**Background**

Our children's prosthetics clinic fits arms to children who have lost an arm above the elbow. We need a myoelectric above-elbow prosthesis, right side, for a child of about three who weighs 15 kg. Two muscles in the remaining upper arm give the signals, one to open the hand and one to close it. We build these arms ourselves, fit each to a cast and look after it as the child grows.

**Goals**

- Pinch with at least 30 N, open at least 30 mm, and close until the digits touch within 1 s.
- Carry 0.5 kg, a full beaker or a toy, and keep hold of it without current.
- The child sets elbow, upper-arm rotation and wrist with the other hand. Each stays put under that load.
- Elbow from 10° or less to at least 90°; upper-arm rotation at least 70° each way; wrist without end.
- A 12-hour day with 400 grips on one charge.
- One hand tightens and releases the socket.
- An outgrown socket can be changed while elbow, forearm and hand stay in use.

**Constraints**

- Mass 350 g.
- Gloved hand at most 85 mm long and 50 mm wide.
- Elbow axis at most 25 mm below the limb's end. The limb is about 36 mm across there.
- The elbow bears the child's weight, 150 N, along the upper arm.
- Supply 7.4 V, to suit our chargers.
- Sweat, spilt drinks and sand.
- 20 arms a year; parts and workshop time below 6,000 euros each.
- Our workshop prints, thermoforms, casts plaster, sews, welds, turns and mills. It does no fibre lamination. Local firms supply castings, gears, sheet metal, springs, mouldings, heat treatment, plating and circuit boards.

---

## What the loads come to

- **Elbow:** 5 N at 155 mm is 0.78 N m. About 245 g of forearm and hand at 85 mm add 0.2, so friction must hold 1.0 N m.
- **Grip:** I size for 35 N at pads 46 mm from the pivot. The thumb turns 0.23 times as fast as the fingers at the pinch, so the drive needs 35 × 0.046 × 1.23 = 2.0 N m.
- **Socket:** if one strut takes all 150 N, 22 mm off the axis, its root sees 3.3 N m.

## Six choices that fix the layout

| Question | Chosen | Rejected |
|---|---|---|
| Grip power | Two 10 mm motors, one fast, one strong | One motor: 2.0 N m at 70°/s is 2.4 W, and such a motor gives at most 1.92 mN m × 1,466 rad/s / 4 = 0.7 W |
| Place of the drive | Barrel along the hand | Across it: 47.6 mm of barrel in 50 mm less two glove walls leaves 0.1 mm at each end |
| Barrel to grip axis | Worm, 13 to 1 | A 3 to 1 bevel pair puts 0.7 N m on the planetary rings, not 0.4, and doesn't hold the grip |
| Elbow and turntable | One block for both | A separate axle lug with 3 mm of wall under the turntable puts the axis 25.4 mm below the limb |
| Holding a position | Sprung friction | A toothed lock must be released and the arm moved at once, with one free hand |
| Struts | Milled aluminium, the outer one 3.6 mm at the root | Printed resin at 30 MPa needs 7.5 mm |

## An open socket that one lace closes

Two struts stand on an anchor ring. Two paddles hang on webbing straps, and each holds an electrode over its muscle. One lace runs from a bought dial round both paddles at two heights, so one hand closes everything.

The outer strut's lower window leaves 11.7 mm of width at the narrowest place: 11.7 × 3.6² / 6 = 25.3 mm³, or 130 MPa at 3.3 N m. 7075-T6 yields near 500, so it holds even with the stress doubled at the window's corners.

## Two friction joints in one block

The anchor's 14 mm spigot turns in a slit phenolic liner, and the 8 mm axle in two slit bushes. A screw over disc springs squeezes each joint, the turntable with 400 N and the elbow with 600. On the turntable I estimate 2.2 N m, twice the need. The elbow's axle is thinner and clamped on one side only; its screw sits twice as far from the hinge as the bore, so 2 × 1,200 N × 0.22 × 4 mm = 2.1 N m, against 1.0. Both must be tested. The springs follow wear, but 0.03 mm in a liner still costs a third of the friction. With the turntable's springs the elbow would start at 1.4 N m and keep 0.9, under its 1.0. So its discs are nested in threes, not in twos, which leaves 2.1 × 2/3 = 1.4 N m. This stack is 1.2 mm taller and stands that much deeper in the block, so that the screw's head keeps its room. Tests must show that the child can still move the elbow, that the block's 2.4 mm jaws spring back under the 600 N, and when wear calls for resetting the screw. The jaws need a sum first: without the bush's support they see 600 N × 7.8 mm / 7.0 mm³ = 670 MPa, more than 7075-T6 bears. If the bush takes too little of that, they must be thicker.

The forearm's lip would reach the socket soon after 100°, so the stop lies there. At each end a hardened striker squeezes a rubber bumper, then lies in a metal cradle. At 10 N m the cradle, 11.6 mm from the axle, takes 860 N.

## Fast, then strong, on one barrel

Three planets and a 9-tooth sun run in a 39-tooth ring and a 42-tooth ring side by side. That gives (1 + 39/9) / (1 − 39/42) = 75 to 1. Two such sets share the middle ring, so either motor can drive while a lock holds the other.

- **Fast motor:** about 960 to 1 with the worm. 11,500 rpm × 6 / 960 = 72°/s.
- **Force motor:** two more stages make about 27,600 to 1. 0.74 mN m × 27,600 × 0.115 = 2.3 N m, against 2.0 needed. The efficiency is an estimate.
- **Worm:** its lead angle is 4.8°, so it holds once friction exceeds 0.08. Thrust is 2.3 N m / 10.4 mm = 220 N. I allow 340 N for a clutch that breaks away late. An acetal washer and a bronze flange take it.
- **Clutch:** a tolerance ring between sector and fingers slips at 3 N m, 65 N on the fingertips, so a parent can open a dead hand.

A forked rocker turns the thumb against the fingers. The controller watches motor current, so there is no encoder.

## A wrist that never winds up its leads

Two disc springs press with 140 N on two friction faces: 140 × 0.2 × (10.3 + 7 mm) = 0.5 N m. A payload 30 mm off the axis needs 0.15. A slip ring in the hollow stud carries the four motor leads.

The front motor's leads run through a 2.5 mm tube that also keeps that motor from turning. The electrode leads pass down the anchor, past a cove in the axle and through a sealed bulkhead.

## Materials for twenty arms a year

| Pieces | Material | Process, and what it asks |
|---|---|---|
| Struts | 7075-T6 | Milled from both sides, lacquered |
| Paddles, forearm, elbow shells, access panel, digit covers, end cap | Resin | Printed; each child's shape needs no mould, which keeps the cost down |
| Strut linings | Neoprene | Pressed in two-part moulds |
| Paddle linings, end pad; straps | Foam; webbing | Cut flat |
| Glove, fillers, electrode pads | Silicone | Pressed |
| Anchor ring, elbow block | 7075-T6, hard anodised | Turned or milled; holes in jigs |
| Turntable liner, axle bushes | Phenolic laminate | Turned from rolled rod, slit |
| Axle | 42CrMo4, nickel-plated | Turned; a milled square at each end |
| Side bars | Spring steel 301 | Laser-cut, bent once |
| Wrist ring and sleeve | 6061-T6 | Turned |
| Chassis, fingers, thumb, nose cap | 7075-T6 | Milled |
| Hand flange, gear housing, motor sleeve | 7075-T6 | Turned |
| Worm | 16MnCr5 | Turned, case-hardened, ground |
| Worm sector, worm bush, fast sleeve, light planets | Phosphor bronze | Turned; gears hobbed |
| Ring gears, suns, rocker, pivot screw | 42CrMo4 | Cut, hardened, ground |
| Main planets | 42CrMo4 | Hobbed from tempered bar; the 2.4 mm bore is too small for our suppliers to grind |
| Thrust washers | Acetal | Cut from sheet |

## Bought, not made

Bought parts are the dial, electrodes, lace loops, motors, shaft locks, slip ring, tolerance ring, springs, charging port and a 600 mAh pack with its own protection. The electrodes' plugs are of a smaller series than the battery's, so the battery can't be plugged into their sockets.

## Building and undoing it

1. Screw the force motor's sleeve into the chassis, stack the gears from the front and close the housing.
2. Add nose cap, sector, rocker, fingers, thumb and flange, then wrist and controller.
3. Build the elbow, then screw on struts and straps and pass the electrode plugs through.
4. Slide the forearm onto the side bars and fit the battery. Mate all plugs outside the wrist, then push the hand home.
5. Thread the lace, pull on the glove and set frictions and gains.

Three screws free hand, wrist and controller together. Two more free the forearm, and two the battery's panel; for both jobs the wrist comes out first, since the plugs sit on the controller. Four strut screws and two strap screws free the socket, once the end pad has been peeled off and the electrode plugs have been drawn back through the elbow.

## Check against the brief

| Target | Verdict |
|---|---|
| Mass 350 g | **Missed.** Estimate 401 g before the stronger stops: socket 123, elbow 34, forearm 109, hand 135. Even leaving out the whole 28 g battery wouldn't save the 51 g: will the clinic accept over 400 g, or which goal may give way? |
| Pinch 30 N | To be tested; 35 N calculated |
| Opening 30 mm | To be tested; 35 mm by the geometry, but the glove resists full opening |
| Touch within 1 s | 40.5° / 70°/s = 0.6 s calculated; to be tested in the glove |
| 0.5 kg, held without current | To be tested; depends on the frictions of joints, worm and glove. With a worn bush the elbow keeps 1.4 N m by calculation, against 1.0 |
| Elbow, rotation, wrist | Ranges met: 6 to 100°, 80° each way, endless. To be tested: whether the child can move the elbow against 2.1 N m when new, the turntable against 2.2 and the wrist against 0.5 |
| Gloved hand | Met: about 76 × 43 mm, of 85 × 50 |
| Elbow axis | 21 mm below the limb as drawn; to be checked again, since the stronger stops need a thicker axle |
| 150 N at the elbow | To be tested; strut root 130 MPa, and the two keeper pins 12 MPa over four shear faces |
| One-handed closure | To be tested on the child |
| Socket change | Met: three screws at the wrist give access to the electrode plugs, six more free the socket, and the anchor ring stays on the elbow |
| 12 hours, 400 grips | To be tested; 240 mAh for electronics and about 80 for grips, of 600 |
| 7.4 V | Met by two lithium-ion cells in series; does the plug of the clinic's chargers fit the magnetic port? |
| Sweat, drinks, sand | To be tested |
| 6,000 euros | Not costed; prices and workshop hours must be added up before release. Served by printed shells, plain bearings and no encoder |

These weak spots stay open:

- The glove is the hand's only seal, so a tear lets in sand. Worm and sector need a cover of their own, which isn't in the model yet.
- Opening the glove fully takes nearly all the fast motor has. The slow force motor may have to finish the last degrees. If it does, the glove must be thinner at the thumb's root.
- After the clutch has slipped, the hand must run shut and then fully open to reset it. Can the clinic leave that to child and parents?
- The gravest one: the elbow's stops are sized for 10 N m, about 65 N at the fingers. A child who leans full weight on the hand at a stop exceeds that, and can fall if the elbow breaks. The stops and all that carries their load, from hand to socket, must be sized for at least 150 N on the hand, which is 150 N × 0.155 m = 23 N m at the elbow and adds mass.

The model below doesn't have the stronger stops. No child may wear the arm before it has them; the mass waits for the clinic's answer.

design.py (build123d, millimetres) builds the pieces and their assembly, and ends with product, the parts list, where each made piece names the folder of its shop programs. Its other words: bodies: what moves as one, the first standing still; joins: how the copies of a body hold; joints: a tree, each at 0 in the pose drawn; stops: copies that meet at the end of a range; loops: pins that close a linkage; couples: gears, screws, belts and cables; followers: pushed along until they touch; cables: drawn only; order: each copy with the way it comes from, and how far; show: about six seconds of the product at work; stands: false if it is held, hung or bolted down; mounted: what a wall, door or bench holds; along: threaded on before the wire is fixed; pushed: stays until it is moved on; bends: pressed aside as the other moves; limbs: a latch, tab or flap that bends as part of its piece; carries: the load of its use; yearly: how many are made in a year; spec: the ratings, loads, sizes and flows of such a product; drives: what moves each axis; tools: tool points with their payload. Part 1 of 4:

FILE: design.py
"""Myoelectric above-elbow prosthesis for a small child, right side.

A frame socket with two laced paddles, a friction turntable and elbow, a forearm with battery and
controller, a friction wrist, and a two-motor hand under a cosmetic glove.
The upper arm stands on the z axis, the forearm points along +x, the back of the hand faces -y.
"""
import math
from functools import cache

from build123d import *


GLUE, LEAD_IN = 0.1, 0.3  # bond line; chamfer at the mouth of a bore
BASE = (Align.CENTER, Align.CENTER, Align.MIN)

# ---- Axes
ELBOW_X, ELBOW_Z = -2.5, 22.5
WRIST_X, WRIST_Z, WRIST_D = 82, 24, 34

# ---- Socket. The shop can't laminate: the struts are milled from 7075; paddles, elbow cover and forearm are printed; all are lacquered
LINING_T = 2
# Rows: z, thickness. At 400 MPa each strut bears 10 N m, the outer one across its lower window
OUTER_WALL, INNER_WALL = [(34, 3.6), (50, 3.6), (62, 2.6), (90, 2.2), (160, 2.2)], [(34, 2.4), (125, 2.4)]
# The straps lie on the anchor ring's rib, between the struts' feet
FLOOR_TOP, RIB_W, FOOT_Z, FOOT_R, FOOT_CHAMFER, COVE_R = 38.2, 10.4, (36.5, 39.6), 22.7, 0.7, 2.6
STRUT_SCREWS, STRUT_SINK = (5.5, 11.5), (3.2, 6.8)  # x and y, both ways; hole and countersink for M3
END_PAD, LEAD_SEAL = (32, 4), (7, 4)  # diameter, thickness
# Elliptic sections of the struts' outer faces: z, middle x, distance of the crown from the axis, half axis across, half axis in depth
OUTER_FORM = [(34, 0, 22.4, 22.4, 22.4), (39, 0, 22.6, 22.6, 22.6), (49, 0, 24.4, 24.4, 24.4), (75, 0.5, 24.9, 25.7, 26.7), (95, 1, 25.8, 32, 39),
              (108, 1.5, 27, 43, 56), (120, 1.5, 28, 49, 65), (135, 1.5, 29.5, 51, 68), (160, 1.5, 29.5, 51, 68)]
INNER_FORM = [(34, 0, 22.4, 22.4, 22.4), (39, 0, 22.6, 22.6, 22.6), (55, 0, 24.1, 24.1, 24.1), (100, 0.5, 24.4, 25.6, 25.6), (125, 1, 26.1, 28.6, 28.6)]
# Trim lines as x, z
OUTER_TRIM = [(-16, 38), (-13.2, 39), (-10.6, 40), (-8.9, 41.5), (-8.1, 43.6), (-7.6, 49), (-8.4, 63), (-9.8, 80), (-11.1, 96), (-12.7, 104), (-16, 108.6), (-22.5, 112),
              (-29, 118.5), (-36, 129.5), (-39.5, 140), (-39.3, 147.5), (-36, 150.3), (-27.5, 144.5), (-19.5, 138.6), (-8, 134.6), (5, 133.4),
              (16.7, 134.1), (25, 137), (31, 141.5), (35.5, 145.6), (39, 147), (41.8, 144.5), (42.4, 138.5), (41.5, 131.5), (38.7, 124.3),
              (33.8, 117.5), (28.2, 113.1), (21.7, 110), (16.8, 108.1), (13.3, 104.5), (12.3, 99), (12.7, 88), (13.4, 73.5), (13.7, 59),
              (14.8, 52), (17.3, 46.5), (19, 43), (19.8, 41), (20.6, 39.7), (21.3, 38.8), (21.8, 38)]
OUTER_LINING_TRIM = [(-13.2, 42.4), (-12.8, 48), (-12.2, 65), (-12.4, 82), (-13.8, 96), (-14.5, 104.5), (-21, 112), (-27.5, 119), (-34, 130),
                     (-37.5, 141), (-37.3, 150.5), (-34, 155.3), (-29.5, 154.6), (-22, 149.2), (-13.7, 143.6), (-2, 141), (10.4, 141.3),
                     (22, 143.8), (29.5, 148.2), (35, 152.1), (39.5, 153.8), (42.5, 151), (43.3, 144.5), (42.5, 135.5), (40, 126),
                     (36, 118.8), (31.5, 115), (25, 111.3), (17.5, 107.5), (14.2, 103.5), (13.2, 95), (13.8, 73.5), (14.2, 58.5), (14.6, 51), (15.4, 46), (16.2, 42.4)]
INNER_TRIM = [(-20.5, 38), (-18.3, 39.4), (-16, 41), (-13.9, 44), (-11.5, 56), (-12, 80), (-13.5, 100), (-14.5, 111), (-10, 116), (1, 114), (11, 116), (15.5, 111),
              (14.5, 100), (13.3, 80), (12.5, 56), (14.5, 44), (16.4, 41), (18.5, 39.4), (20.5, 38)]
INNER_LINING_TRIM = [(-14.5, 42.4), (-13, 48), (-12.5, 62), (-13, 80), (-14.5, 100), (-16, 113), (-11, 120), (1, 118), (12, 120), (17, 113),
                     (15.8, 100), (14.7, 80), (13.7, 62), (13.8, 48), (14.8, 42.4)]
WINDOWS, WINDOW = [(2.5, 45.9), (3, 102.2)], (12.5, 8, 2.6)  # x, z; width, height, corner
WING_RIVETS, STRUT_RIVETS = [(-30.5, 135.5), (36, 135.5)], [(6.5, 75.5), (-8.5, 102)]
STRUT_GUIDES = [(-5, 109, 45), (-5, 68, -45), (7, 109, -45), (7, 68, 45)]  # x, z, turn: each halves the lace's corner
RIVET_HOLE, CAP_D, BIG_CAP_D, SHORT_GRIP, LONG_GRIP = 3.5, 6, 8.5, 4.5, 6.1
DIAL_X, DIAL_Z, DIAL_Y, DIAL_D, DIAL_RIVET_SPAN, DIAL_FLANGE_T = 1.5, 117.7, -34.5, 25.4, 34.5, 1.5
DIAL_FLANGE = [(22, 0), (20.5, 5.6), (14.5, 9.4), (0, 11), (-14.5, 9.4), (-20.5, 5.6), (-22, 0), (-20.5, -5.2), (-14.5, -8.6), (0, -10), (14.5, -8.6), (20.5, -5.2)]
DIAL_RIVETS = [(DIAL_X + side * DIAL_RIVET_SPAN / 2, DIAL_Z - 0.3) for side in (-1, 1)]
SPOOL_D, LACE_D, LACE_PORT = 16, 0.8, 28  # the lace leaves this many degrees below the dial's middle

# ---- Paddles, in their own frame: z along the paddle from the fold of its strap, x toward the limb, the outer face's crown on x = 0
PADDLE_R, PADDLE_T, PADDLE_LINING_T = 20, 2.4, 3
PADDLE_W, PADDLE_LINING_W, PAD_DEPTH = 27, 25.5, PADDLE_T + PADDLE_LINING_T + 2 * GLUE
# side of the socket; fold of the strap (x, z); angle as it hangs open and shut; turn about the limb; ends of shell and lining, and their corners;
# places of rivet, electrode and lace guides; height of the dome over the electrode
PADDLES = {"rear": dict(side=-1, fold=(-21.6, FLOOR_TOP), opens=45, shuts=5, turn=14, shell=(17.5, 77), lining=(6, 80), corner=9, rivet=23.5, electrode=52, guides=(31, 72.5), dome=4.2),
           "front": dict(side=1, fold=(22.2, 56.4), opens=55.5, shuts=4, turn=0, shell=(1.5, 55), lining=(-3.5, 58), corner=12.5, rivet=7, electrode=31.5, guides=(14.1, 50.5), dome=1.4)}
ELECTRODE, ELECTRODE_SEAT, ELECTRODE_CORNER, CONTACT_PITCH = (27, 13, 9), 1, 4, 8.9
STRAP_W, STRAP_T, STRAP_SEAT, STRAP_BEND, STRAP_HEEL, STRAP_SCREW_X = 10, 1.5, 1.4, 2, 9, 15.5
STRAP_END, STRAP_HOLE = 4, 4.1
# Each strap's screw seats a top-hat clamp on the rib: its brim squeezes the webbing by 0.4, and the screw ends 0.6 inside the anchor ring
CLAMP_BRIM, CLAMP_STEM, CLAMP_BORE = (8, 0.8), (4, 1.1), 2.7  # diameter, length
STRAP_BOSS = (14, 0.8)  # width, height: it leaves 2.2 of wall behind the strap's seat
PAD_ENDS, PAD_T, PAD_RIVET_AT, PAD_RIVET = (-24, 26.4), 1, (-17, 22.5), (3.4, 2.4, 3.8)  # rivet: angle round the limb, z; head, stem, its length
GAIN_DIAL = (7, 3)  # place along the electrode's back, diameter
GUIDE, GUIDE_EYE, GUIDE_CHEEK, GUIDE_SINK = (6, 6.4, 3.4), 1.4, 2.5, 5.2  # the lace turns on cheeks of three times its diameter
LEAD_D, LEAD_Y, LEAD_FLOOR = 1.2, 6.4, 2.2  # each electrode's lead runs in a groove beside the strap

# ---- Elbow cover and the dark ball inside it. Rows: z, x from, x to, y from, y to, fullness
COVER_T, BALL_T = 1.4, 1.3
ELBOW_FORM = [(-0.4, -7.5, 7, -7.5, 7.5, 2.4), (1.4, -13, 11.2, -11.8, 11.8, 2.4), (4.2, -18.6, 14.5, -15.4, 15.4, 2.4), (7.5, -21.6, 17, -18, 18, 2.35),
              (13, -23.4, 19.5, -20.1, 20.1, 2.3), (21, -24.5, 22, -20.6, 20.6, 2.25), (30, -24.6, 24, -20.7, 20.7, 2.25), (33.2, -24.7, 24.5, -20.9, 20.9, 2.25),
              (36.3, -24.7, 24.7, -24.4, 24.4, 2), (39, -24.9, 24.9, -24.9, 24.9, 2), (46, -25, 25, -25, 25, 2)]
COVER_RIM = [(-27, 39.4), (-10, 37.7), (0, 37.4), (13, 38.3), (22, 40.6), (27, 43.5)]
COVER_HEM = [(27, 25.2), (22, 24.8), (19.2, 23.2), (17.5, 19), (15, 13.9), (9, 9.6), (1, 9), (-10, 10.8), (-16, 14.5), (-21, 18.5), (-27, 21)]
# The leads swing between two partitions and leave by a slot. Slot and holes pass the leads' plugs, but no child's finger
BALL_SLOT, BALL_SLOT_X, PARTITION_T, KEY_HOLE = 4.4, -9, 0.7, 4.5
BALL_SHELF = (8.4, 7.9, 2)  # from x, from y on each side, thickness

# ---- Turntable and elbow inside the cover
TURN_RANGE = 80
ELBOW_RANGE = (-84, 10)
ANCHOR_Z, SPIGOT_D, SPIGOT_END, ANCHOR_BORE, ANCHOR_MOUTH = 33.5, 14, 27, LEAD_SEAL[0], 0.6
ANCHOR_R, ANCHOR_LAND = 20.8, 0.8  # the rim follows the cover's flare, and ends in a land under the struts' feet
ANCHOR_RIM = [(19, ANCHOR_Z), (19, 34.4), (ANCHOR_R, FOOT_Z[0] - ANCHOR_LAND), (ANCHOR_R, FLOOR_TOP)]  # radius, z
# The anchor turns on a thrust washer and in a slit liner, the axle in two slit bushes: these are the wear parts
TURN_WASHER_T, LINER_D, TURN_BORE, BUSH_D, BUSH_COLLAR_D, LINER_SLIT = 0.5, 16, 14.4, 9.6, 11, 1.5
BLOCK_TOP = ANCHOR_Z - TURN_WASHER_T
# A hardened pin lies across each side of the spigot's groove, held at both ends; with the friction screw out, a punch drives it out from the rear
KEEPER_Z, KEEPER_Y, KEEPER_X, KEEPER_L, KEEPER_MOUTH, PUNCH_HOLE, KEEPER_GROOVE = 29.8, 6, -9, 18, 2.2, 1.5, (2.15, 9.8)  # groove: width, root diameter
BALL_SCREWS = [(11, side * 10.2) for side in (-1, 1)]
TURN_STOP_R, STOP_PIN_D, TRACK = 11.2, 3, (3.2, 1.7)  # track: width, depth
BLOCK_D, BLOCK_Z, LUG_Y, SLIT, HINGE_T, SCREW_SEAT_D = 34, 26, (7.5, 14.8), 1.6, 3, 8.3
EAR_X, EAR_Z = (-15.3, -8.6), 25  # the turntable clamp's ears are deeper round its screw
TURN_SCREW, FLEX_SCREW = (-11.9, 28.8, LUG_Y[0]), (11.1, 14.7, -8.5)  # x, z, y of the springs' seat; y, z, x of the springs' seat
CLAMP_SPRING = (8, 4.2, 0.4)  # outside, bore, thickness
TURN_SPRINGS, FLEX_SPRINGS = (2, 2.55), (3, 3.75)  # discs in each of three nests; height of the stack as fitted, 0.45 lower than free
LUG_X, LUG_FEET = (-9.7, 4.7), (15.2, 10.7)  # the plain lug's foot, the slit one's
AXLE_D, AXLE_SQUARE, AXLE_SHOULDER, AXLE_TAP = 8, 6, 21, (7, 13)
AXLE_WAIST, AXLE_COVE = 5, 2.5  # a cove in the axle's middle lets the electrodes' plugs pass; diameter, radius
# At each end of the range a striker in the axle squeezes a bumper by a quarter, and then lies level in a cradle on the block, which takes the load
STRIKER_D, STRIKER_L, STRIKER_Y, STRIKER_TAP = 4, 20, 5.25, (2, 4)
CRADLE_R, CRADLE_D, CRADLE_DEPTH = (10.4, 12.8), 5, 0.5  # from and to, measured from the axle
BUMPER_D, BUMPER_T, BUMPER_R, BUMPER_HOLE, BUMPER_LOBE = 4, 2, 15, (2, 2), 2.4
STRIKERS = [(180 - ELBOW_RANGE[0], -1), (-ELBOW_RANGE[1], 1)]  # angle about the axle; side in y, and of bumper and cradle in x
BUMPERS, CRADLES = ([(ELBOW_X + side * r, side * STRIKER_Y, BLOCK_Z) for _, side in STRIKERS] for r in (BUMPER_R, sum(CRADLE_R) / 2))
CRADLE_Z = ELBOW_Z + STRIKER_D / 2
BAR_T, BAR_W, BAR_EYE, BAR_KNEE, BAR_L, BAR_DROP, BAR_TOE_IN, BAR_BEND, BAR_K = 2, 9, 13, 16, 44, 4.5, 5.5, 8, 0.45
BAR_TAPER = (19, 5.6)  # where it begins; width at the tip
AXLE_PRESS = 0.04  # the squares are driven into the bars' broached holes; 10 N m press their flats with 280 MPa
# The bars slide into sheaths in the forearm and wedge there. Two screws from the inner side hold it; with these out it comes off, and the elbow can be stripped
BAR_SCREWS, BAR_SEAT, SHEATH_T, AXLE_HEAD = (21, 36), 2.4, 1.4, (7.5, 0.8)  # seat: the wall under a screw's head

# ---- Forearm. Rows: x, y from, y to, z from, z to, fullness
FOREARM_FORM = [(-15, -24.8, 24.8, 1.5, 46, 3), (-3, -26, 26, 1.5, 48, 3), (14, -25.3, 25.3, 2.4, 50, 2.7), (31, -23.9, 23.9, 3.4, 49.6, 2.3),
                (45, -22.5, 22.5, 4, 48.2, 2.2), (58, -21.2, 21.2, 4.3, 46.2, 2.1), (71, -19.9, 19.9, 4.5, 44.1, 2), (WRIST_X, -18.5, 18.5, 5.5, 42.5, 2)]
FOREARM_ROOM = [(-16, -21.25, 21.25, 3.3, 46, 3.6), (-3, -21.25, 21.25, 3.3, 47, 3.5), (14, -21.9, 21.9, 4.2, 48.2, 2.8), (31, -21.9, 21.9, 5.2, 47.8, 2.3),
                (45, -20.7, 20.7, 5.8, 46.4, 2.2), (58, -19.4, 19.4, 6.1, 44.4, 2.1), (68.5, -18.3, 18.3, 6.3, 42.7, 2)]
FOREARM_TRIM = [(17.5, -2), (14.5, 5), (8, 11), (0, 12.6), (-7, 13.8), (-11.6, 18.3), (-12.7, 24), (-9.5, 30), (-3.5, 32.4), (6, 31.5), (15.5, 33.2),
                (22.5, 37.6), (27.5, 43), (31.5, 50), (33, 54)]
# The ridge over each side bar, along the bar from the axle
RIDGE_FORM = [(6, 19, 23.4, -6, 5, 3), (16, 18.6, 24.3, -6.8, 5, 4), (36, 16.6, 22.5, -6.8, 5.6, 4), (56, 14.6, 20.6, -6.6, 5.6, 4), (61, 15, 19.6, -5, 4.6, 3), (65, 16.5, 18.4, -1.5, 2, 2.4)]
PORT_AT, PORT_TILT, PORT, PORT_BODY = (47.6, -6, 46.9), (17, 7), (24, 13, 1.3), (18.5, 8, 5.5)
PORT_CONTACTS = [(-6, -1.3), (-5.3, 0.9), (4.8, -1.8)]
# A wall shuts battery, leads and plugs off from the open elbow. Its rear face as x, z: the top leans away from the socket. The leads pass a seal in it
BULKHEAD, BULKHEAD_T, BULKHEAD_SEAL, SEAL_BOSS_D = [(29.3, 0), (29.3, 41), (33.5, 50)], 1.2, (-11.5, 13), 9.6  # seal: y, z
PANEL_X, PANEL_W, PANEL_T, PANEL_SCREWS, HATCH = (18.5, 66.8), 24, 1.5, (22.8, 62.6), (26, 17.4)
PANEL_BOSS, PANEL_SEAT_D, PANEL_SINK = (7.4, 2.1), 7.7, 4.6  # boss: diameter, height
PANEL_FLOAT = 0.6  # the rear boss locates the panel; the front boss's seat and its screw's hole are slots, so much longer than wide
BATTERY, BATTERY_X, BATTERY_Z, TAPE_T = (25, 16, 32), 44, 6.3, 1  # on end, clear of the bent elbow and of the plugs

# ---- Wrist, in the hand's frame: x from the forearm's end behind the flange
RING_L, RING_WEB, RING_WALL, RING_RIM, JOURNAL_D, RING_BUSH_D = 12, 3, 1.8, 1, 10, 12
# A metal sleeve, bonded into the forearm's mouth against a ledge, takes the ring's prising; the ring's rim bears on its end
WRIST_SLEEVE, RING_PLAY = (WRIST_D, 32, 11), 0.05  # outside, bore, length
RING_SCREW_X, RING_SCREW_R, RING_SCREW_ANGLES = -7, 19.1, (-95, -15, 65)  # below, on the inner side and near the top; out with these come hand, wrist and controller as one
WASHER_T, FRONT_WASHER, THRUST_D, THRUST_T = 0.5, (31, 10.2), 18, 1  # the last two: the bush's flange, and the keyed washer behind it
FLANGE_FACE, FLANGE_ROUND, STUD_D, STUD_PITCH, STUD_END, STUD_THREAD, STUD_BORE, STUD_FLAT = 3.2, 1.6, 8, 0.75, -10.6, -5.2, 4.5, 3.5
FOOT_SINK, SMALL_SINK = (2.7, 5.7), (2.2, 4.5)  # hole and countersink for M2.5 and M2
WRIST_SPRING = (16, 8.2, 0.4, 0.6)  # outside, bore, thickness, height as fitted
SPRINGS_X = -RING_WEB - 2 * THRUST_T
NUT_X, NUT_T, NUT_FLATS = SPRINGS_X - 2 * WRIST_SPRING[3], 4, 13
SLIP_RING, SLIP_STUB = (5.5, 9.6), (2.6, 2)  # diameter, length; the rotor's diameter, and across its flats
# Place on the board, JST series and number of ways. The electrodes have a series of their own, whose sockets are too small for the battery's plug
PLUGS = {"battery": (8.4, -5.2, "SH", 3), "port": (-7.4, -5.2, "SH", 5), "wrist": (1, -5.2, "SH", 4), "rear electrode": (-3.7, 4.8, "SUR", 3), "front electrode": (3.7, 4.8, "SUR", 3)}
# Pitch; the socket's depth, height and offset from its pads' middle; height with the plug in
SOCKETS = {"SH": dict(pitch=1, depth=2.9, height=4.25, offset=0.45, mated=6.3), "SUR": dict(pitch=0.8, depth=2, height=2.7, offset=0.1, mated=3.9)}
PLUG_WINDOW = (-5.2, 6, 3.4)  # x, length, width: the slip ring's plug passes through the board
BOARD_D, BOARD_T, BOARD_X, POST_R, POST_D = 31, 1.6, -13, 12.4, 3.5

# ---- Glove and digits, in the hand's frame: x from the forearm's end, y toward the palm, z toward the thumb's side
GLOVE_T, GLOVE_PLAY = 1.1, 0.25
# Rows: x, y from, y to, z from, z to, fullness
PALM_FORM = [(0, -18.1, 18.1, -18.1, 18.1, 2), (6, -19.4, 19.4, -18.2, 18.2, 2.2), (13, -20.6, 21, -18.6, 18.2, 2.6), (22, -21.2, 22, -19.3, 18, 2.8),
             (30, -21.2, 20.5, -20.6, 17.9, 2.8), (39, -21, 15, -22.8, 18.9, 2.7), (48, -19.6, 9.5, -22.8, 18.9, 2.7), (54, -16.8, 7, -20.2, 17.2, 2.7),
             (59, -13.2, 5.5, -14.5, 15, 2.7), (62.5, -9.8, 4, -10.5, 12.4, 2.6), (64.5, -5.5, 1.5, -7, 9.5, 2.4)]
CUFF_FORM = [(0.4, -18.6, 18.3, -18.1, 18.1, 2), (2.6, -20, 19.7, -18.7, 18.6, 2.05), (7, -21, 21, -18.9, 18.7, 2.25), (14, -22, 22.6, -19.3, 18.8, 2.55),
             (22, -22.8, 23.6, -20.3, 19.8, 2.7), (33, -23.4, 24, -22.2, 21.9, 2.7)]
CUFF_EDGE, CUFF_SLANT, CUFF_SCOOP = [(28.5, -30), (28.3, -14), (26.6, -1), (22, 10), (14, 19), (9.5, 30)], 0.1, [(-1, 0), (1.6, -6), (4.4, -14), (6.8, -24)]
# Rows along each digit, from its root in the palm: x, y, z, half thickness, half width. The curl and the thumb
INDEX = [(44, -9.3, 10.8, 8, 6.4), (56, -6.3, 11.4, 7.4, 5.9), (64.9, 0.4, 11.2, 7.1, 5.5), (69.8, 12.5, 10.2, 5.9, 5), (70, 22.5, 9.2, 5.3, 4.7)]
MIDDLE = [(44, -11.5, 1.8, 8, 6), (56, -7.3, 1.6, 7.4, 5.7), (64.6, -0.1, 1.3, 7.1, 5.4), (69.6, 12.5, 1, 5.9, 4.9), (70, 22.5, 0.6, 5.3, 4.6)]
RING = [(44, -11.2, -7.9, 8, 6), (55.5, -7, -8.3, 7.2, 5.6), (64.2, 0.3, -8.7, 6.7, 5.2), (69, 12.5, -9.1, 5.6, 4.8), (69.4, 22, -9.3, 5, 4.5)]
LITTLE = [(38, -7.5, -15, 8, 6.4), (50.5, -6, -17, 7.4, 5.8), (59.3, 0, -17.7, 6.3, 4.9), (63.2, 9.5, -18, 5.1, 4.4), (63.4, 17.5, -18, 4.6, 4.1)]
THUMB = [(15, 5, 5.5, 8, 8), (24, 16.5, 6, 10.5, 9.8), (36, 29, 6, 8.2, 7), (47.5, 36.4, 5.4, 7, 6.4), (58.3, 41.5, 4.9, 6, 5.8)]
FILLER_FROM = 0.54  # the share of each undriven finger that stays empty, clear of the barrel
NOSE_RELIEF = [(40.6, -3), (38, 0.9)]  # radius about the digits' pivot, z
CREASE = (3, 0.5)  # across the last joint of each cover: radius, depth
# The straight cores that carry the covers: root, tip, depth at the root and at the tip; their thickness and places across the hand
FINGER_CORE, THUMB_CORE, CORE_T, CORE_Z = ((57.6, -8.5), (69.4, 10), 5, 3.4), ((34, 28.2), (56, 40.8), 6, 3.6), 3, (1.5, 11, 5.5)

# ---- Grip drive. The barrel's frame: z along the barrel from its rear, x toward the palm. Everything inside the barrel
BARREL_AT, BARREL_TILT = (4.5, -4, -6), 8
MODULE, PRESSURE_ANGLE, BACKLASH = 0.3, 20, 0.02
SUN_TEETH, PLANET_TEETH, OUTER_TEETH, MIDDLE_TEETH = 9, 16, 39, 42
SUN_SHIFT, OUTER_SHIFT, MIDDLE_SHIFT, SPLINE_SHIFT = 0.45, 1.88, -0.09, 1.75  # the shifts let both tooth counts run on the same planets
ORBIT, RING_D, RING_BORE, RING_ROOT, SPLINE_D = 3.87, 15, 12.2, 13.3, 13.15
SUN_D, PLANET_D = 3.45, MODULE * (PLANET_TEETH + 2)
STAGE_RATIO = 1 + OUTER_TEETH / SUN_TEETH  # 5.3
MAIN_RATIO = STAGE_RATIO / (1 - OUTER_TEETH / MIDDLE_TEETH)  # 75
PLAY, STAGE_W, STAGE_CARRIER_T, MAIN_W, MAIN_PLATE_T, MAIN_SUN_W = 0.1, 1.2, 1, 3, 0.9, 2.5
CARRIER_D, MAIN_PLATE_BORE, PIN_D, PRESS, RUN = 11.6, 3.8, 2, 0.02, 0.03
CAGE_PIN_D, CAGE_SPIGOT = 2.4, 0.85  # the spigots end just inside the plates
MOTOR_D, MOTOR_L, LOCK_L, LOCK_PILOT = 10, 12, 2.5, (9, 0.5)
SLEEVE_D, SLEEVE_L, SPLINE_L, SLEEVE_FLANGE = 12, 13.4, 2, (13.4, 1.2)
SLEEVE_PITCH, SLEEVE_THREAD = 0.5, 5  # M12 x 0.5 holds the force motor's sleeve in the eye; it runs out inside the worm's bush
GEARS_FROM = 16
STAGES_AT = [GEARS_FROM + PLAY + k * (STAGE_W + STAGE_CARRIER_T + 2 * PLAY) for k in range(3)]
CAGE_L = MAIN_W + 2 * (MAIN_PLATE_T + PLAY)
CAGES_AT = [STAGES_AT[2], STAGES_AT[2] + CAGE_L + PLAY]
GEARS_TO = CAGES_AT[1] + CAGE_L + PLAY
FORCE_RING = (GEARS_FROM - SPLINE_L, CAGES_AT[0] + (CAGE_L - PLAY) / 2)
MIDDLE_RING = (FORCE_RING[1] + PLAY, CAGES_AT[1] + (CAGE_L - PLAY) / 2)
FAST_RING = (MIDDLE_RING[1] + PLAY, GEARS_TO - 2 * PLAY)  # the worm's end play is used up before the ring meets the fast sleeve
EYE, EYE_D, EYE_FILLET, CAP_SCREW_R, CAP_SCREW_ANGLES = (2.6, 6.8), 18, 2.6, 7.5, (235, 305)
# The worm runs on a flanged bronze bush, which the sleeve clamps to the eye. Its thrust, 220 N in a grip and 340 N as the clutch slips,
# goes rearward through a washer into the eye, and forward through the bush's flange into the sleeve's head and thread
WORM_BUSH_D, WORM_BUSH_FLANGE, WORM_WASHER = 13.4, (14.9, 1), (17.4, 13.5, 0.5)  # flange: diameter, thickness
WORM_PLAY, WORM_BUSH_RELIEF = 0.15, (0.9, 0.1)  # end play; width and depth of the undercut behind the flange
COLLAR_FORM, COLLAR_HOLLOW = [(9.8, 7), (9.8, 10.8), (8.95, 13.2)], (18, 11)  # radius, z; diameter, z
WORM_MODULE, WORM_STARTS, WORM_PITCH_D, SECTOR_TEETH = 0.8, 2, 19.2, 26  # lead angle 4.8 degrees: it holds the grip without current
WORM_LEAD, WORM_RATIO = math.pi * WORM_MODULE * WORM_STARTS, SECTOR_TEETH / WORM_STARTS
WORM_TIP, WORM_ROOT, WORM_GROOVE, WORM_CHAMFER = WORM_PITCH_D + 2 * WORM_MODULE, WORM_PITCH_D - 2.5 * WORM_MODULE, 0.55, 1.2
WORM_FROM, WORM_THREAD, WORM_TO, WORM_NECK, WORM_BORE = EYE[1] + WORM_WASHER[2], (COLLAR_FORM[-1][1], 18.8), 25, 16.4, WORM_BUSH_D + RUN
JOINT_D, JOINT_PITCH, JOINT_FROM, JOINT_RELIEF = 17, 0.5, 21, 1.1  # M17 x 0.5 closes the housing
HOUSING_FORM = [(9.3, 20), (9.3, 22.2), (10.5, 22.9), (10.5, 28.5), (9.6, 29.4), (9.6, 32.5), (6.8, 37.5), (6.8, 40.5)]  # radius, z
NOTCH_R, NOTCH_D, NOTCH_FLOOR, NOTCHES = 9.6, 2.5, 31.5, 6
NOSE_Z, NOSE_ROUND, NOSE_HOLLOW, NOSE_SLOT = (40.7, 47.3), 2, (10.2, 46.6), (2.5, 5.3, 46.3)  # rear face and end; hollow: diameter, z; the leads' slot: width, radius, z
# A tube behind the barrel holds the fast motor still and carries its leads, which are potted in at its mouth. It bends in along the housing's cone,
# and ends under a round hood on the nose cap, so that the glove meets no edge and no lead
STAY_R, STAY_ANGLE, STAY_D, STAY_WALL, STAY_LUG = 12.1, 45, 2.5, 0.25, 4
STAY_KNEE, STAY_TURN, STAY_BEND, STAY_TAIL = 32.6, 25, 10, 11.4  # z; degrees, radius; from the knee to its end
HOOD_R, HOOD_END = 2.3, 13.7  # its end's middle, from the knee
HOOD_SPOT = (3, 9.6)  # a spot face square to the stay starts the drill, and fills with epoxy: diameter, its floor from the knee

# ---- Chassis and digits' linkage, in the drive's frame: x along the barrel, y toward the palm, z across the hand
PIVOT, PIVOT_D = (16, (WORM_PITCH_D + WORM_MODULE * SECTOR_TEETH) / 2), 4
PIVOT_BUSH_D = 6
PIVOT_HEAD, PIVOT_SLOT, PIVOT_SEAT = (5.6, 1.4), (0.8, 0.7), 6.5
PIVOT_RELIEF = (0.9, 0.1)  # width and depth of the undercut at the head, where the grinding wheel runs out
CHEEK_Z, SECTOR_Z, THUMB_Z, WEB_Z, SIDE_PLATE_Z = (-12, -8.1), (-8, -4), (3.5, 9.5), (4.8, 9.5), (9.6, 13.6)
SIDE_PLATE_T = SIDE_PLATE_Z[1] - SIDE_PLATE_Z[0]
CHEEK_BOSS, BOSS_R = CHEEK_Z[0] - 0.5, (4.5, 3.9)  # z; round the pivot screw, and round the rocker's pivot
POST_Z, SIDE_TAP, FOOT_TAP = BARREL_AT[2] + EYE_D / 2 + 0.5, (4.7, 5.4), (4.1, 4.9)  # depths tapped and drilled
POST_W, POST_END, POST_LEDGE = 9, 10.3, 4.3  # the post reaches over the bearing collar: to x, above z
SIDE_SCREWS, SIDE_DOWEL = [(2.6, 2), (7.8, 2)], (6.6, -2.2)
FOOT_SCREWS, FOOT_DOWEL = [(-6.2, 6.6), (8.3, -10.05)], (-1.6, 6.8)  # y, z in the hand's frame
SECTOR_SPAN, SECTOR_HUB, SECTOR_LOBE = (235.4, 304.6), 5.2, (8.8, 380, 430)  # lobe: radius, the angles where its rim and its back end
SECTOR_BACKLASH, SECTOR_THROAT = 0.02, 0.14  # at the teeth's ends; how much thinner the throat leaves their middle
# From the pose as drawn and moulded. At PINCH 35 N have squeezed the glove's two pads to 0.9, 46 from the pivot; at SHUT the bare covers meet; the gloved hand stands 35 mm open
SHUT, PINCH, FINGER_SWING, LINE_UP = -15.2, -14.5, 26, 7
# The fingers sit on the sector's hub by a tolerance ring that slips both ways at 3 N m: 65 N on the fingertips open or shut the hand without current.
# A pin in the cheek ends the sector's travel, 2 degrees past the pinch. Run shut and then fully open, the force motor winds a slipped clutch home
CLUTCH_D, CLUTCH_HUB, CLUTCH_Z = 10, 8.5, (-3.2, 2.8)
STOP_R, STOP_ANGLE, SECTOR_OVERRUN = 7.8, 335, 2
HUB_R, HUB_LOBES = 7, [(6, 262, 2.7), (6, 306, 2.7), (7.8, 358, 3.4)]  # each lobe: distance, angle, radius
# The rocker's pivot and the pins of fingers and thumb, from the digits' pivot
TAIL_ANGLE, ROCKER_R, FINGER_PIN_R, THUMB_PIN_R, TAIL_END_R = 200, 13, 8, 17, 2.4
# The clutch slips only at 170 to 260 N on the thumb; the rocker's hardened pivot then bears 850 N at 280 MPa
ROCKER_ENDS, ROCKER_W, ROCKER_HUB, ROCKER_PIN_D, FORK_W, PIN_DEPTH = (-6.9, 5.3), 5.2, 6.6, 4, 2.08, 4.5
# The finger group's web and knuckle, in the hand's frame
WEB = [(24, 8.5), (24.3, -3), (28.3, -14), (31.5, -17.2), (42, -16.4), (51, -12.6), (57, -11), (57, -6.2), (48, 1), (39.8, 3.6), (36, 7.6), (34.9, 12.6), (31.4, 12.8), (27, 8.5)]
WEB_WINDOW = [(32.2, -13.1), (42, -12.3), (50.5, -7.2), (44.7, -2.4), (35.5, 0.3), (28, -0.7)]
KNUCKLE_X, KNUCKLE_RELIEF, THUMB_POCKET = (53, 57), (38.3, 1.2), 3  # relief for the barrel's nose: radius about the pivot, z
THUMB_POST = (13.2, 1.9)  # the post on the thumb's tail tapers toward the pivot, clear of the stay's lug: distance and radius of that end


# ======== Shapes that several pieces share
def polar(r, angle, centre=(0, 0)):
    return centre[0] + r * math.cos(math.radians(angle)), centre[1] + r * math.sin(math.radians(angle))


def between(rows, at, keys=None):
    """The row at a place between the given ones, on curves that never overshoot them. keys: where each row lies (its first number, if left out)."""
    keys = keys or [row[0] for row in rows]
    steps = [b - a for a, b in zip(keys, keys[1:])]
    rates = [[(v - u) / h for u, v in zip(a, b)] for a, b, h in zip(rows, rows[1:], steps)]
    slopes = [rates[0], *([2 * p * q / (p + q) if p * q > 0 else 0 for p, q in zip(a, b)] for a, b in zip(rates, rates[1:])), rates[-1]]
    k = min(max(sum(key <= at for key in keys) - 1, 0), len(steps) - 1)
    t, h = (at - keys[k]) / steps[k], steps[k]
    return [(1 + 2 * t) * (1 - t) ** 2 * a + t * (1 - t) ** 2 * h * p + t * t * (3 - 2 * t) * b + t * t * (t - 1) * h * q
            for a, b, p, q in zip(rows[k], rows[k + 1], slopes[k], slopes[k + 1])]


def evenly(rows, count, columns=5):
    """Rows at even steps along the outline."""
    keys = [0]
    for a, b in zip(rows, rows[1:]):
        keys.append(keys[-1] + math.hypot(b[0] - a[0], max(abs(v - u) for u, v in zip(a[1:columns], b[1:columns]))))
    return [between(rows, keys[-1] * k / (count - 1), keys) for k in range(count)]


def oval(plane, u0, u1, v0, v1, fullness=2):
    """A closed section; fullness 2 is an ellipse, 3 nearly a rounded box."""
    points = []
    for k in range(20):
        c, s = polar(1, 18 * k)
        reach = (abs(c) ** fullness + abs(s) ** fullness) ** (-1 / fullness)
        points.append(plane.from_local_coords(((u0 + u1 + (u1 - u0) * c * reach) / 2, (v0 + v1 + (v1 - v0) * s * reach) / 2)))
    return Wire([Edge.make_spline(points, periodic=True, parameters=list(range(21)))])


def body(rows, plane=Plane.YZ, wall=0, count=16):
    """A smooth solid through oval rows along the plane's normal; with wall, the room inside it."""
    rows, sections = evenly(rows, count), []
    for k, (along, *sides, fullness) in enumerate(rows):
        a, b = rows[max(k - 1, 0)], rows[min(k + 1, count - 1)]
        inset = [wall * min(math.hypot(1, (b[i] - a[i]) / (b[0] - a[0])), 2.2) * way for i, way in zip((1, 2, 3, 4), (1, -1, 1, -1))]
        sections.append(oval(plane.offset(along), *(s + i for s, i in zip(sides, inset)), fullness))
    return Solid.make_loft(sections)


def digit(rows, wall=0, first=0):
    """A finger through its rows, closed by a round tip; with wall, what lies inside its skin. first: the share of its length that is left off."""
    path = Edge.make_spline([Vector(row[:3]) for row in rows])
    keys = [path.param_at_point(row[:3]) for row in rows]
    plane_at = lambda f: Plane(path @ f, x_dir=Vector(0, 0, 1).cross(path % f), z_dir=path % f)
    sections = []
    for k in range(13):
        thick, wide = (size - wall for size in between(rows, k / 12, keys)[3:])
        sections.append(oval(plane_at(k / 12), -thick, thick, -wide, wide, 2.2))
    for angle in (25, 48, 68, 84):
        shrink, rise = polar(1, angle)
        sections.append(oval(plane_at(1).offset(rise * wide), -thick * shrink, thick * shrink, -wide * shrink, wide * shrink, 2.2))
    finger = Solid.make_loft(sections)
    return finger.split(plane_at(first)) if first else finger


def side_prism(*curves, reach=100):
    """A prism along y through smooth curves of x, z points, joined by straight lines."""
    edges = [Edge.make_spline([Vector(x, -reach, z) for x, z in curve]) for curve in curves]
    edges += [Edge.make_line(a @ 1, b @ 0) for a, b in zip(edges, edges[1:] + edges[:1])]
    return Solid.extrude(Face(Wire(edges)), (0, 2 * reach, 0))


def strut_point(form, side, angle, z, depth=0):
    _, middle, crown, across, deep = between(form, z)
    c, s = polar(1, angle)
    return Vector(middle + (across - depth) * s, side * (crown - depth - (deep - depth) * (1 - c)), z)


def strut_face(form, side, depth=0, wall=None):
    """The curved face of the outer (side -1) or inner (1) strut, depth below its outside, or below the inside of a wall."""
    heights = [form[0][0] + (form[-1][0] - form[0][0]) * k / 28 for k in range(29)]
    depths = [depth + (between(wall, z)[1] if wall else 0) for z in heights]
    return Face.make_surface_from_array_of_points([[strut_point(form, side, angle, z, d) for angle in range(-84, 85, 12)] for z, d in zip(heights, depths)], tol=0.01)


def strut_seat(form, side, x, z, depth=0):
    """A place on a strut, its z axis pointing outward."""
    _, middle, _, across, _ = between(form, z)
    angle = math.degrees(math.asin((x - middle) / across))
    spot = strut_point(form, side, angle, z)
    along, up = strut_point(form, side, angle + 0.1, z) - spot, strut_point(form, side, angle, z + 0.1) - spot
    return Plane(spot, x_dir=along * -side, z_dir=along.cross(up) * -side).offset(-depth).location


def strut_shell(form, side, trim, depth, thickness, wall=None):
    """A layer on a strut, within its trim line."""
    face = (strut_face(form, side, depth, wall) & trim).faces()[0]
    return Solid.thicken(face, thickness, normal_override=(0, -side, 0))


def trough(ends, width, depth, thickness, corner):
    """A layer of a paddle: a rounded panel curved about the paddle's length."""
    radius = PADDLE_R - depth
    arc = Edge.make_circle(radius, Plane((PADDLE_R, 0, ends[0] - 1)), 100, 260)
    outline = Plane.YZ.offset(-1) * rounded([(-width / 2, ends[0]), (width / 2, ends[0]), (width / 2, ends[1]), (-width / 2, ends[1])], corner)
    face = (Face.extrude(arc, (0, 0, ends[1] - ends[0] + 2)) & Solid.extrude(outline, (PADDLE_R, 0, 0))).faces()[0]
    return Solid.thicken(face, thickness, normal_override=(1, 0, 0))


def turned(profile):
    """The half section of a round piece, from radius, z points."""
    with BuildSketch(Plane.XZ, mode=Mode.PRIVATE) as section:
        Polygon(*profile, align=None)
    return section.sketch


def lead_in(d):
    """Chamfers the mouth of a bore that goes down from each of the builder's places."""
    Cone(d / 2 - LEAD_IN, d / 2 + LEAD_IN, 2 * LEAD_IN, align=(Align.CENTER, Align.CENTER, Align.MAX), mode=Mode.SUBTRACT)


def hull(*circles):
    """The outline that wraps circles (x, y, radius), given counter-clockwise."""
    normals = []
    for (x, y, r), (u, v, s) in zip(circles, circles[1:] + circles[:1]):
        normals.append(math.degrees(math.atan2(v - y, u - x) - math.acos((r - s) / math.hypot(u - x, v - y))))
    edges = []
    for k, (x, y, r) in enumerate(circles):
        start, sweep = normals[k - 1], (normals[k] - normals[k - 1]) % 360
        u, v, s = circles[(k + 1) % len(circles)]
        edges += [Edge.make_three_point_arc(*(polar(r, start + sweep * f, (x, y)) for f in (0, 0.5, 1))),
                  Edge.make_line(polar(r, normals[k], (x, y)), polar(s, normals[k], (u, v)))]
    return Face(Wire(edges))


def rounded(points, radius):
    """A polygon with rounded corners."""
    face = Face(Wire.make_polygon(points))
    face = face if face.normal_at().Z > 0 else -face
    return face.fillet_2d(radius, face.vertices())


def flank(module, teeth, shift, root, tip, backlash):
    """Radius and half angle of an involute tooth at its root, start, middle and tip."""
    alpha = math.radians(PRESSURE_ANGLE)
    base, involute = module * teeth / 2 * math.cos(alpha), lambda a: math.tan(a) - a
    half = lambda r: math.degrees((math.pi / 2 + 2 * shift * math.tan(alpha) - backlash / module) / teeth + involute(alpha) - involute(math.acos(min(base / r, 1))))
    start = max(base, root / 2)
    return [(r, half(r)) for r in (root / 2, start, (start + tip / 2) / 2, tip / 2)]


def gear(module, teeth, shift=0, root=None, tip=None, backlash=BACKLASH):
    """An involute gear's outline, a tooth on the x axis."""
    foot, start, middle, crest = flank(module, teeth, shift, root or module * (teeth - 2.5 + 2 * shift), tip or module * (teeth + 2 + 2 * shift), backlash)
    edges, step = [], 360 / teeth
    for k in range(teeth):
        at = lambda spot, side: polar(spot[0], k * step + side * spot[1])
        if start[0] > foot[0]:
            edges += [Edge.make_line(at(foot, side), at(start, side)) for side in (-1, 1)]
        edges += [Edge.make_three_point_arc(at(start, side), at(middle, side), at(crest, side)) for side in (-1, 1)]
        edges += [Edge.make_three_point_arc(at(crest, -1), at(crest, 0), at(crest, 1)),
                  Edge.make_three_point_arc(at(foot, 1), polar(foot[0], (k + 0.5) * step), polar(foot[0], (k + 1) * step - foot[1]))]
    face = Face(Wire(edges))
    return face if face.normal_at().Z > 0 else -face


# ======== Frames
AXLE = Plane((ELBOW_X, 0, ELBOW_Z), x_dir=(1, 0, 0), z_dir=(0, -1, 0))  # its x and y are the arm's x and z
AXLE_ENDS = [AXLE.location, AXLE.location * Rot(180, 0, 0)]  # outer and inner, z pointing away from the elbow
BAR = Pos(ELBOW_X, 0, ELBOW_Z) * Rot(0, BAR_DROP, 0)
SIDES = [BAR * Plane.XZ.location, BAR * Plane.XZ.location * Rot(180, 0, 0)]  # the same for the side bars
PORT_SEAT = Pos(PORT_AT) * Rot(0, PORT_TILT[1], 0) * Rot(PORT_TILT[0], 0, 0)
SEAL_SEAT = Plane((BULKHEAD[0][0] + BULKHEAD_T - LEAD_SEAL[1], *BULKHEAD_SEAL), x_dir=(0, 1, 0), z_dir=(-1, 0, 0))
DIAL = Plane((DIAL_X, DIAL_Y, DIAL_Z), x_dir=(1, 0, 0), z_dir=(0, -1, 0))
HAND = Pos(WRIST_X, 0, WRIST_Z)
WRIST = HAND * Plane.YZ.location  # z along the forearm
DRIVE_IN_HAND = Pos(BARREL_AT[0], BARREL_AT[1]) * Rot(0, 0, -BARREL_TILT)
BARREL_IN_DRIVE = Plane((0, 0, BARREL_AT[2]), x_dir=(0, 1, 0), z_dir=(1, 0, 0))
DRIVE = HAND * DRIVE_IN_HAND
BARREL = DRIVE * BARREL_IN_DRIVE.location
ROCKER_AT = polar(ROCKER_R, TAIL_ANGLE, PIVOT)
SECTOR_STOP = polar(STOP_R, STOP_ANGLE, PIVOT)
STAY_AT = polar(STAY_R, STAY_ANGLE)
KNEE = Rot(0, 0, STAY_ANGLE) * Pos(STAY_R, 0, STAY_KNEE) * Rot(0, -STAY_TURN, 0)  # in the barrel's frame; z along the stay's tail
PIVOT_IN_HAND = DRIVE_IN_HAND * Pos(PIVOT)


def linkage(grip):
    """The angles of the finger group's tail, the rocker and the thumb's tail; near half stroke all three lie in line. There is no dead point."""
    tail = math.radians(LINE_UP - grip)
    rocker = math.atan2(FINGER_PIN_R * math.sin(tail), ROCKER_R - FINGER_PIN_R * math.cos(tail))
    thumb = rocker - math.asin(ROCKER_R / THUMB_PIN_R * math.sin(rocker))
    return [TAIL_ANGLE + math.degrees(angle) for angle in (tail, -rocker, -thumb)]


def grip_stop():
    """The pin that the web's rear edge meets when the hand is open, in the drive's frame."""
    opened = Pos(PIVOT) * Rot(0, 0, -FINGER_SWING) * PIVOT_IN_HAND.inverse()
    near, far = ((opened * Pos(corner)).position for corner in WEB[:2])
    edge = (far - near).normalized()
    return tuple(near + edge * 6.5 + Vector(edge.Y, -edge.X) * STOP_PIN_D / 2)[:2]


FINGER_TAIL, ROCKER_ANGLE, THUMB_TAIL = linkage(0)
THUMB_RANGE = [linkage(end)[2] - THUMB_TAIL for end in (SHUT, FINGER_SWING)]
FINGER_PIN, THUMB_PIN = polar(FINGER_PIN_R, FINGER_TAIL), polar(THUMB_PIN_R, THUMB_TAIL)  # from the pivot


def paddle_frame(name):
    paddle = PADDLES[name]
    up, out = polar(1, paddle["opens"])
    along, inward = Vector(paddle["side"] * out, 0, up), Vector(-paddle["side"] * up, 0, out)
    return Plane(Vector(paddle["fold"][0], 0, paddle["fold"][1]) - inward * STRAP_SEAT, x_dir=inward, z_dir=along).location


def paddle_turn(name):
    """The paddle's middle lies a little round the limb from its strap, over the muscle."""
    return Pos(PADDLE_R, 0) * Rot(0, 0, -PADDLES[name]["turn"]) * Pos(-PADDLE_R, 0)


def electrode_seat(name):
    """x along the paddle, z toward the limb."""
    return paddle_turn(name) * Plane((ELECTRODE_SEAT, 0, PADDLES[name]["electrode"]), x_dir=(0, 0, 1), z_dir=(1, 0, 0)).location


def pad_seat(name):
    return paddle_turn(name) * Pos(0, 0, PADDLES[name]["electrode"])


def pad_rivet_seat():
    """On the pad's face, z toward the limb."""
    return Pos(PADDLE_R, 0, PAD_RIVET_AT[1]) * Rot(0, 0, PAD_RIVET_AT[0]) * Plane((PAD_DEPTH + PAD_T - PADDLE_R, 0, 0), z_dir=(1, 0, 0)).location


def guide_seats(name):
    """x round the limb, z away from it."""
    return [paddle_turn(name) * Plane((0, 0, z), x_dir=(0, 1, 0), z_dir=(-1, 0, 0)).location for z in PADDLES[name]["guides"]]

def foot(y):
    """Where the flange's face lies in the drive's frame."""
    return (FLANGE_FACE - BARREL_AT[0] - y * math.sin(math.radians(BARREL_TILT))) / math.cos(math.radians(BARREL_TILT))


# ======== Socket
def window_seats():
    return [Plane((x, -35, z), x_dir=(1, 0, 0), z_dir=(0, 1, 0)) for x, z in WINDOWS]


def strut_screws(side):
    return [(x, side * STRUT_SCREWS[1], FOOT_Z[1]) for x in (-STRUT_SCREWS[0], STRUT_SCREWS[0])]


def strut_guide_seats():
    return [strut_seat(INNER_FORM, 1, x, z) * Rot(0, 0, turn) for x, z, turn in STRUT_GUIDES]


def strut_blank(form, side, trim, wall):
    """A strut on its foot, without holes."""
    (sole, top), crest = FOOT_Z, FOOT_Z[1] + COVE_R
    toe = between(form, top)[2] - between(wall, top)[1] - COVE_R + 0.3
    with BuildSketch(Plane.XZ, mode=Mode.PRIVATE) as cove:
        Polygon((0, sole - 3), (FOOT_R, sole - 3), (FOOT_R, crest), (toe, crest), (toe, top), (0, top), align=None)
        with Locations((toe, crest)):
            Circle(COVE_R, mode=Mode.SUBTRACT)
    with BuildPart(mode=Mode.PRIVATE) as strut:
        add(strut_shell(form, side, side_prism(trim), 0, FOOT_R - toe + 0.5))
        with BuildPart(mode=Mode.SUBTRACT):  # the room for the limb
            add(Solid.extrude(strut_face(form, side, 0, wall), (0, -side * 40, 0)))
            revolve(cove.sketch, Axis.Z, mode=Mode.SUBTRACT)
        revolve(turned([(0, sole), (FOOT_R - FOOT_CHAMFER, sole), (FOOT_R, sole + FOOT_CHAMFER), (FOOT_R, top), (0, top)]), Axis.Z)
        with Locations((0, side * ((RIB_W + GLUE) / 2 - FOOT_R), sole)):  # half a disc, less the anchor ring's rib
            Box(3 * FOOT_R, 2 * FOOT_R, 4 * COVE_R, mode=Mode.SUBTRACT)
    return strut.part


def make_outer_strut():
    with BuildPart() as strut:
        add(strut_blank(OUTER_FORM, -1, OUTER_TRIM, OUTER_WALL))
        with BuildSketch(*window_seats()):
            RectangleRounded(*WINDOW)
        extrude(amount=24, mode=Mode.SUBTRACT)
        with Locations(*(strut_seat(OUTER_FORM, -1, x, z) for x, z in WING_RIVETS + DIAL_RIVETS)):
            Cylinder(RIVET_HOLE / 2, 10, mode=Mode.SUBTRACT)
        with Locations(*strut_screws(-1)):
            CounterSinkHole(STRUT_SINK[0] / 2, STRUT_SINK[1] / 2, 4, 90)
    return strut.part


def make_inner_strut():
    with BuildPart() as strut:
        add(strut_blank(INNER_FORM, 1, INNER_TRIM, INNER_WALL))
        with Locations(*(strut_seat(INNER_FORM, 1, x, z) for x, z in STRUT_RIVETS)):
            Cylinder(RIVET_HOLE / 2, 10, mode=Mode.SUBTRACT)
        with Locations(*(seat * Pos(0, 0, -INNER_WALL[0][1]) * Rot(180, 0, 0) for seat in strut_guide_seats())):
            CounterSinkHole(RIVET_HOLE / 2, GUIDE_SINK / 2, 4, 90)
        with Locations(*strut_screws(1)):
            CounterSinkHole(STRUT_SINK[0] / 2, STRUT_SINK[1] / 2, 4, 90)
    return strut.part


def make_outer_lining():
    with BuildPart() as lining:
        add(strut_shell(OUTER_FORM, -1, side_prism(OUTER_LINING_TRIM), GLUE, LINING_T, OUTER_WALL))
        with BuildSketch(*window_seats()):
            RectangleRounded(*WINDOW)
        extrude(amount=24, mode=Mode.SUBTRACT)
        with Locations(*(strut_seat(OUTER_FORM, -1, x, z) for x, z in WING_RIVETS + DIAL_RIVETS)):
            Cylinder(RIVET_HOLE / 2, 12, mode=Mode.SUBTRACT)
    return lining.part


def make_inner_lining():
    with BuildPart() as lining:
        add(strut_shell(INNER_FORM, 1, side_prism(INNER_LINING_TRIM), GLUE, LINING_T, INNER_WALL))
        with Locations(*(strut_seat(INNER_FORM, 1, x, z) for x, z in STRUT_RIVETS)):
            Cylinder(RIVET_HOLE / 2, 14, mode=Mode.SUBTRACT)
    return lining.part


def make_end_pad():
    """Cushions the end of the limb"""
    with BuildPart() as pad:
        with BuildSketch():
            Circle(END_PAD[0] / 2)
            with Locations((STRAP_HEEL + 4.7, 0), (-STRAP_HEEL - 4.7, 0)):
                RectangleRounded(10, 2 * LEAD_Y + 3, 1.5, mode=Mode.SUBTRACT)
        extrude(amount=END_PAD[1])
    return pad.part


def make_lead_seal():
    """One keeps sweat out of the elbow, the other drink and sand out of the forearm. Drawn a little into the bore that squeezes it"""
    with BuildPart() as seal:
        with BuildSketch():
            Circle(LEAD_SEAL[0] / 2 + 0.4)
            with Locations((0, LEAD_D), (0, -LEAD_D)):
                Circle(LEAD_D / 2, mode=Mode.SUBTRACT)
        extrude(amount=-LEAD_SEAL[1])
    return seal.part


def make_paddle(name):
    paddle = PADDLES[name]
    middle, dome, seat_end = paddle["electrode"], paddle["dome"], paddle["rivet"] + STRAP_END + 0.2
    with BuildPart() as shell:
        with Locations(paddle_turn(name)):
            add(trough(paddle["shell"], PADDLE_W, 0, PADDLE_T, paddle["corner"]))
            add(body([(middle + z, 4.5 - high, 4.5 + high, -wide, wide, 2.5) for z, high, wide in
                      ((-17.5, 3.6, 7), (-13, 5 + dome * 0.3, 10), (-4, 4.5 + dome, 11), (4, 4.5 + dome * 0.95, 11), (12.5, 5 + dome * 0.25, 10), (16.5, 3.6, 7))], Plane.XY, count=10))
        with BuildSketch(Plane.YZ.offset(-STRAP_BOSS[1])):  # a flat boss behind the strap
            with Locations((0, paddle["shell"][0] + 0.8)):
                RectangleRounded(STRAP_BOSS[0], paddle["rivet"] + STRAP_END - paddle["shell"][0] - 1.1, 3.5, align=(Align.CENTER, Align.MIN))
        extrude(amount=STRAP_BOSS[1] + PADDLE_T, taper=-8)
        with BuildSketch(*(Plane(seat) for seat in guide_seats(name))):  # a flat under each guide
            RectangleRounded(GUIDE[0] + 0.3, GUIDE[1] + 0.3, 1.2)
        extrude(amount=-1.5)
        with BuildSketch(*(Plane(seat) for seat in guide_seats(name))):
            RectangleRounded(GUIDE[0] + 0.3, GUIDE[1] + 0.3, 1.2)
        extrude(amount=3, mode=Mode.SUBTRACT)
        with Locations((PADDLE_R, 0, middle)):
            Cylinder(PADDLE_R - PADDLE_T - 0.02, 80, mode=Mode.SUBTRACT)
        with BuildSketch(Plane(electrode_seat(name))):
            RectangleRounded(ELECTRODE[0] + 0.3, ELECTRODE[1] + 0.3, ELECTRODE_CORNER + 0.15)
        extrude(amount=6, mode=Mode.SUBTRACT)
        with Locations(electrode_seat(name) * Pos(GAIN_DIAL[0], 0)):  # a screwdriver sets the electrode's gain
            Hole(GAIN_DIAL[1] / 2, 8)
        with Locations(*(seat * Pos(0, 0, -PADDLE_T) * Rot(180, 0, 0) for seat in guide_seats(name))):
            CounterSinkHole(RIVET_HOLE / 2, GUIDE_SINK / 2, 4, 90)
        with Locations((STRAP_SEAT, 0, seat_end)):  # the strap's seat
            Box(6, STRAP_W + 0.3, 20, align=(Align.MIN, Align.CENTER, Align.MAX), mode=Mode.SUBTRACT)
        with Locations(Plane.YZ * Pos(0, paddle["rivet"])):
            Cylinder(RIVET_HOLE / 2, 8, mode=Mode.SUBTRACT)
        with Locations((LEAD_FLOOR, -paddle["side"] * LEAD_Y, middle - 9)):  # the lead's groove
            Box(4, LEAD_D + 0.4, 50, align=(Align.MIN, Align.CENTER, Align.MAX), mode=Mode.SUBTRACT)
            with Locations((0, paddle["side"] * LEAD_D, 0)):
                Box(4, 3 * LEAD_D, 6, align=(Align.MIN, Align.CENTER, Align.MAX), mode=Mode.SUBTRACT)
        with Locations((LEAD_FLOOR, -paddle["side"] * STRAP_W / 2, seat_end)):  # beside the strap, groove and seat are one recess
            Box(4, 2 * LEAD_Y - STRAP_W, 20, align=(Align.MIN, Align.CENTER, Align.MAX), mode=Mode.SUBTRACT)
    return shell.part


def make_rear_paddle():
    return make_paddle("rear")


def make_front_paddle():
    return make_paddle("front")


def make_paddle_lining(name):
    paddle = PADDLES[name]
    with BuildPart() as lining:
        with Locations(paddle_turn(name)):
            add(trough(paddle["lining"], PADDLE_LINING_W, PADDLE_T + GLUE, PADDLE_LINING_T, paddle["corner"]))
            with Locations((0, 0, paddle["electrode"])):
                add(trough((-ELECTRODE[0] / 2 - 0.2, ELECTRODE[0] / 2 + 0.2), ELECTRODE[1] + 3, PADDLE_T - 0.5, PADDLE_LINING_T + 1.2, ELECTRODE_CORNER), mode=Mode.SUBTRACT)
        with Locations(Plane.YZ * Pos(0, paddle["rivet"])):
            Cylinder(RIVET_HOLE / 2, 14, mode=Mode.SUBTRACT)
        with Locations(pad_seat(name) * pad_rivet_seat()):
            Hole(PAD_RIVET[1] / 2, 6)
    return lining.part


def make_rear_lining():
    return make_paddle_lining("rear")


def make_front_lining():
    return make_paddle_lining("front")


def make_electrode():
    with BuildPart() as electrode:
        with BuildSketch():
            RectangleRounded(*ELECTRODE[:2], ELECTRODE_CORNER)
        extrude(amount=ELECTRODE[2])
        fillet(electrode.edges().group_by(Axis.Z)[-1], 1.2)
        with Locations((GAIN_DIAL[0], 0)):  # the gain dial's slot
            Box(GAIN_DIAL[1] - 0.6, 0.5, 1.2, mode=Mode.SUBTRACT)
    return electrode.part


def make_electrode_contact(length, width):
    with BuildPart() as contact:
        with BuildSketch():
            RectangleRounded(length, width, 1)
        extrude(amount=0.5)
    return contact.part


def make_electrode_pad():
    """A soft frame that holds the electrode against the skin; x toward the limb, z along the paddle."""
    with BuildPart() as pad:
        add(trough(PAD_ENDS, 20, PAD_DEPTH, PAD_T, 9.5))
        with BuildPart(mode=Mode.ADD):
            for height, more in ((PAD_DEPTH, 4.5), (PAD_DEPTH + 2, 2.6), (PAD_DEPTH + 3, 1.2)):
                with BuildSketch(Plane.YZ.offset(height)):
                    RectangleRounded(ELECTRODE[1] + more, ELECTRODE[0] + 2.4 * more, ELECTRODE_CORNER + more / 2)
            loft()
            with Locations((PADDLE_R, 0, 0)):
                Cylinder(PADDLE_R - PAD_DEPTH - 0.4, 60, mode=Mode.INTERSECT)
        with BuildSketch(Plane.YZ):
            RectangleRounded(ELECTRODE[1] - 0.08, ELECTRODE[0] - 0.08, ELECTRODE_CORNER)
        extrude(amount=12, mode=Mode.SUBTRACT)
        with BuildSketch(Plane(pad_rivet_seat().position, z_dir=(1, 0, 0))):
            Circle(PAD_RIVET[1] / 2)
        extrude(amount=3, both=True, mode=Mode.SUBTRACT)
    return pad.part


def make_pad_rivet():
    """Pins the pad's tip to the lining; its stem is drawn a little into both."""
    head, stem, length = PAD_RIVET
    with BuildPart() as rivet:
        Cylinder(head / 2, 0.6, align=BASE)
        fillet(rivet.edges().group_by(Axis.Z)[-1], 0.5)
        Cylinder(stem / 2 + 0.1, length, align=(Align.CENTER, Align.CENTER, Align.MAX))
    return rivet.part


def strap_path(name):
    """The corners of the strap's outer face, as x, z."""
    paddle = PADDLES[name]
    end = (paddle_frame(name) * Pos(STRAP_SEAT, 0, paddle["rivet"] + STRAP_END)).position
    rise = [(paddle["fold"][0], FLOOR_TOP)] if paddle["fold"][1] > FLOOR_TOP else []
    return [(paddle["side"] * STRAP_HEEL, FLOOR_TOP), *rise, paddle["fold"], (end.X, end.Z)]
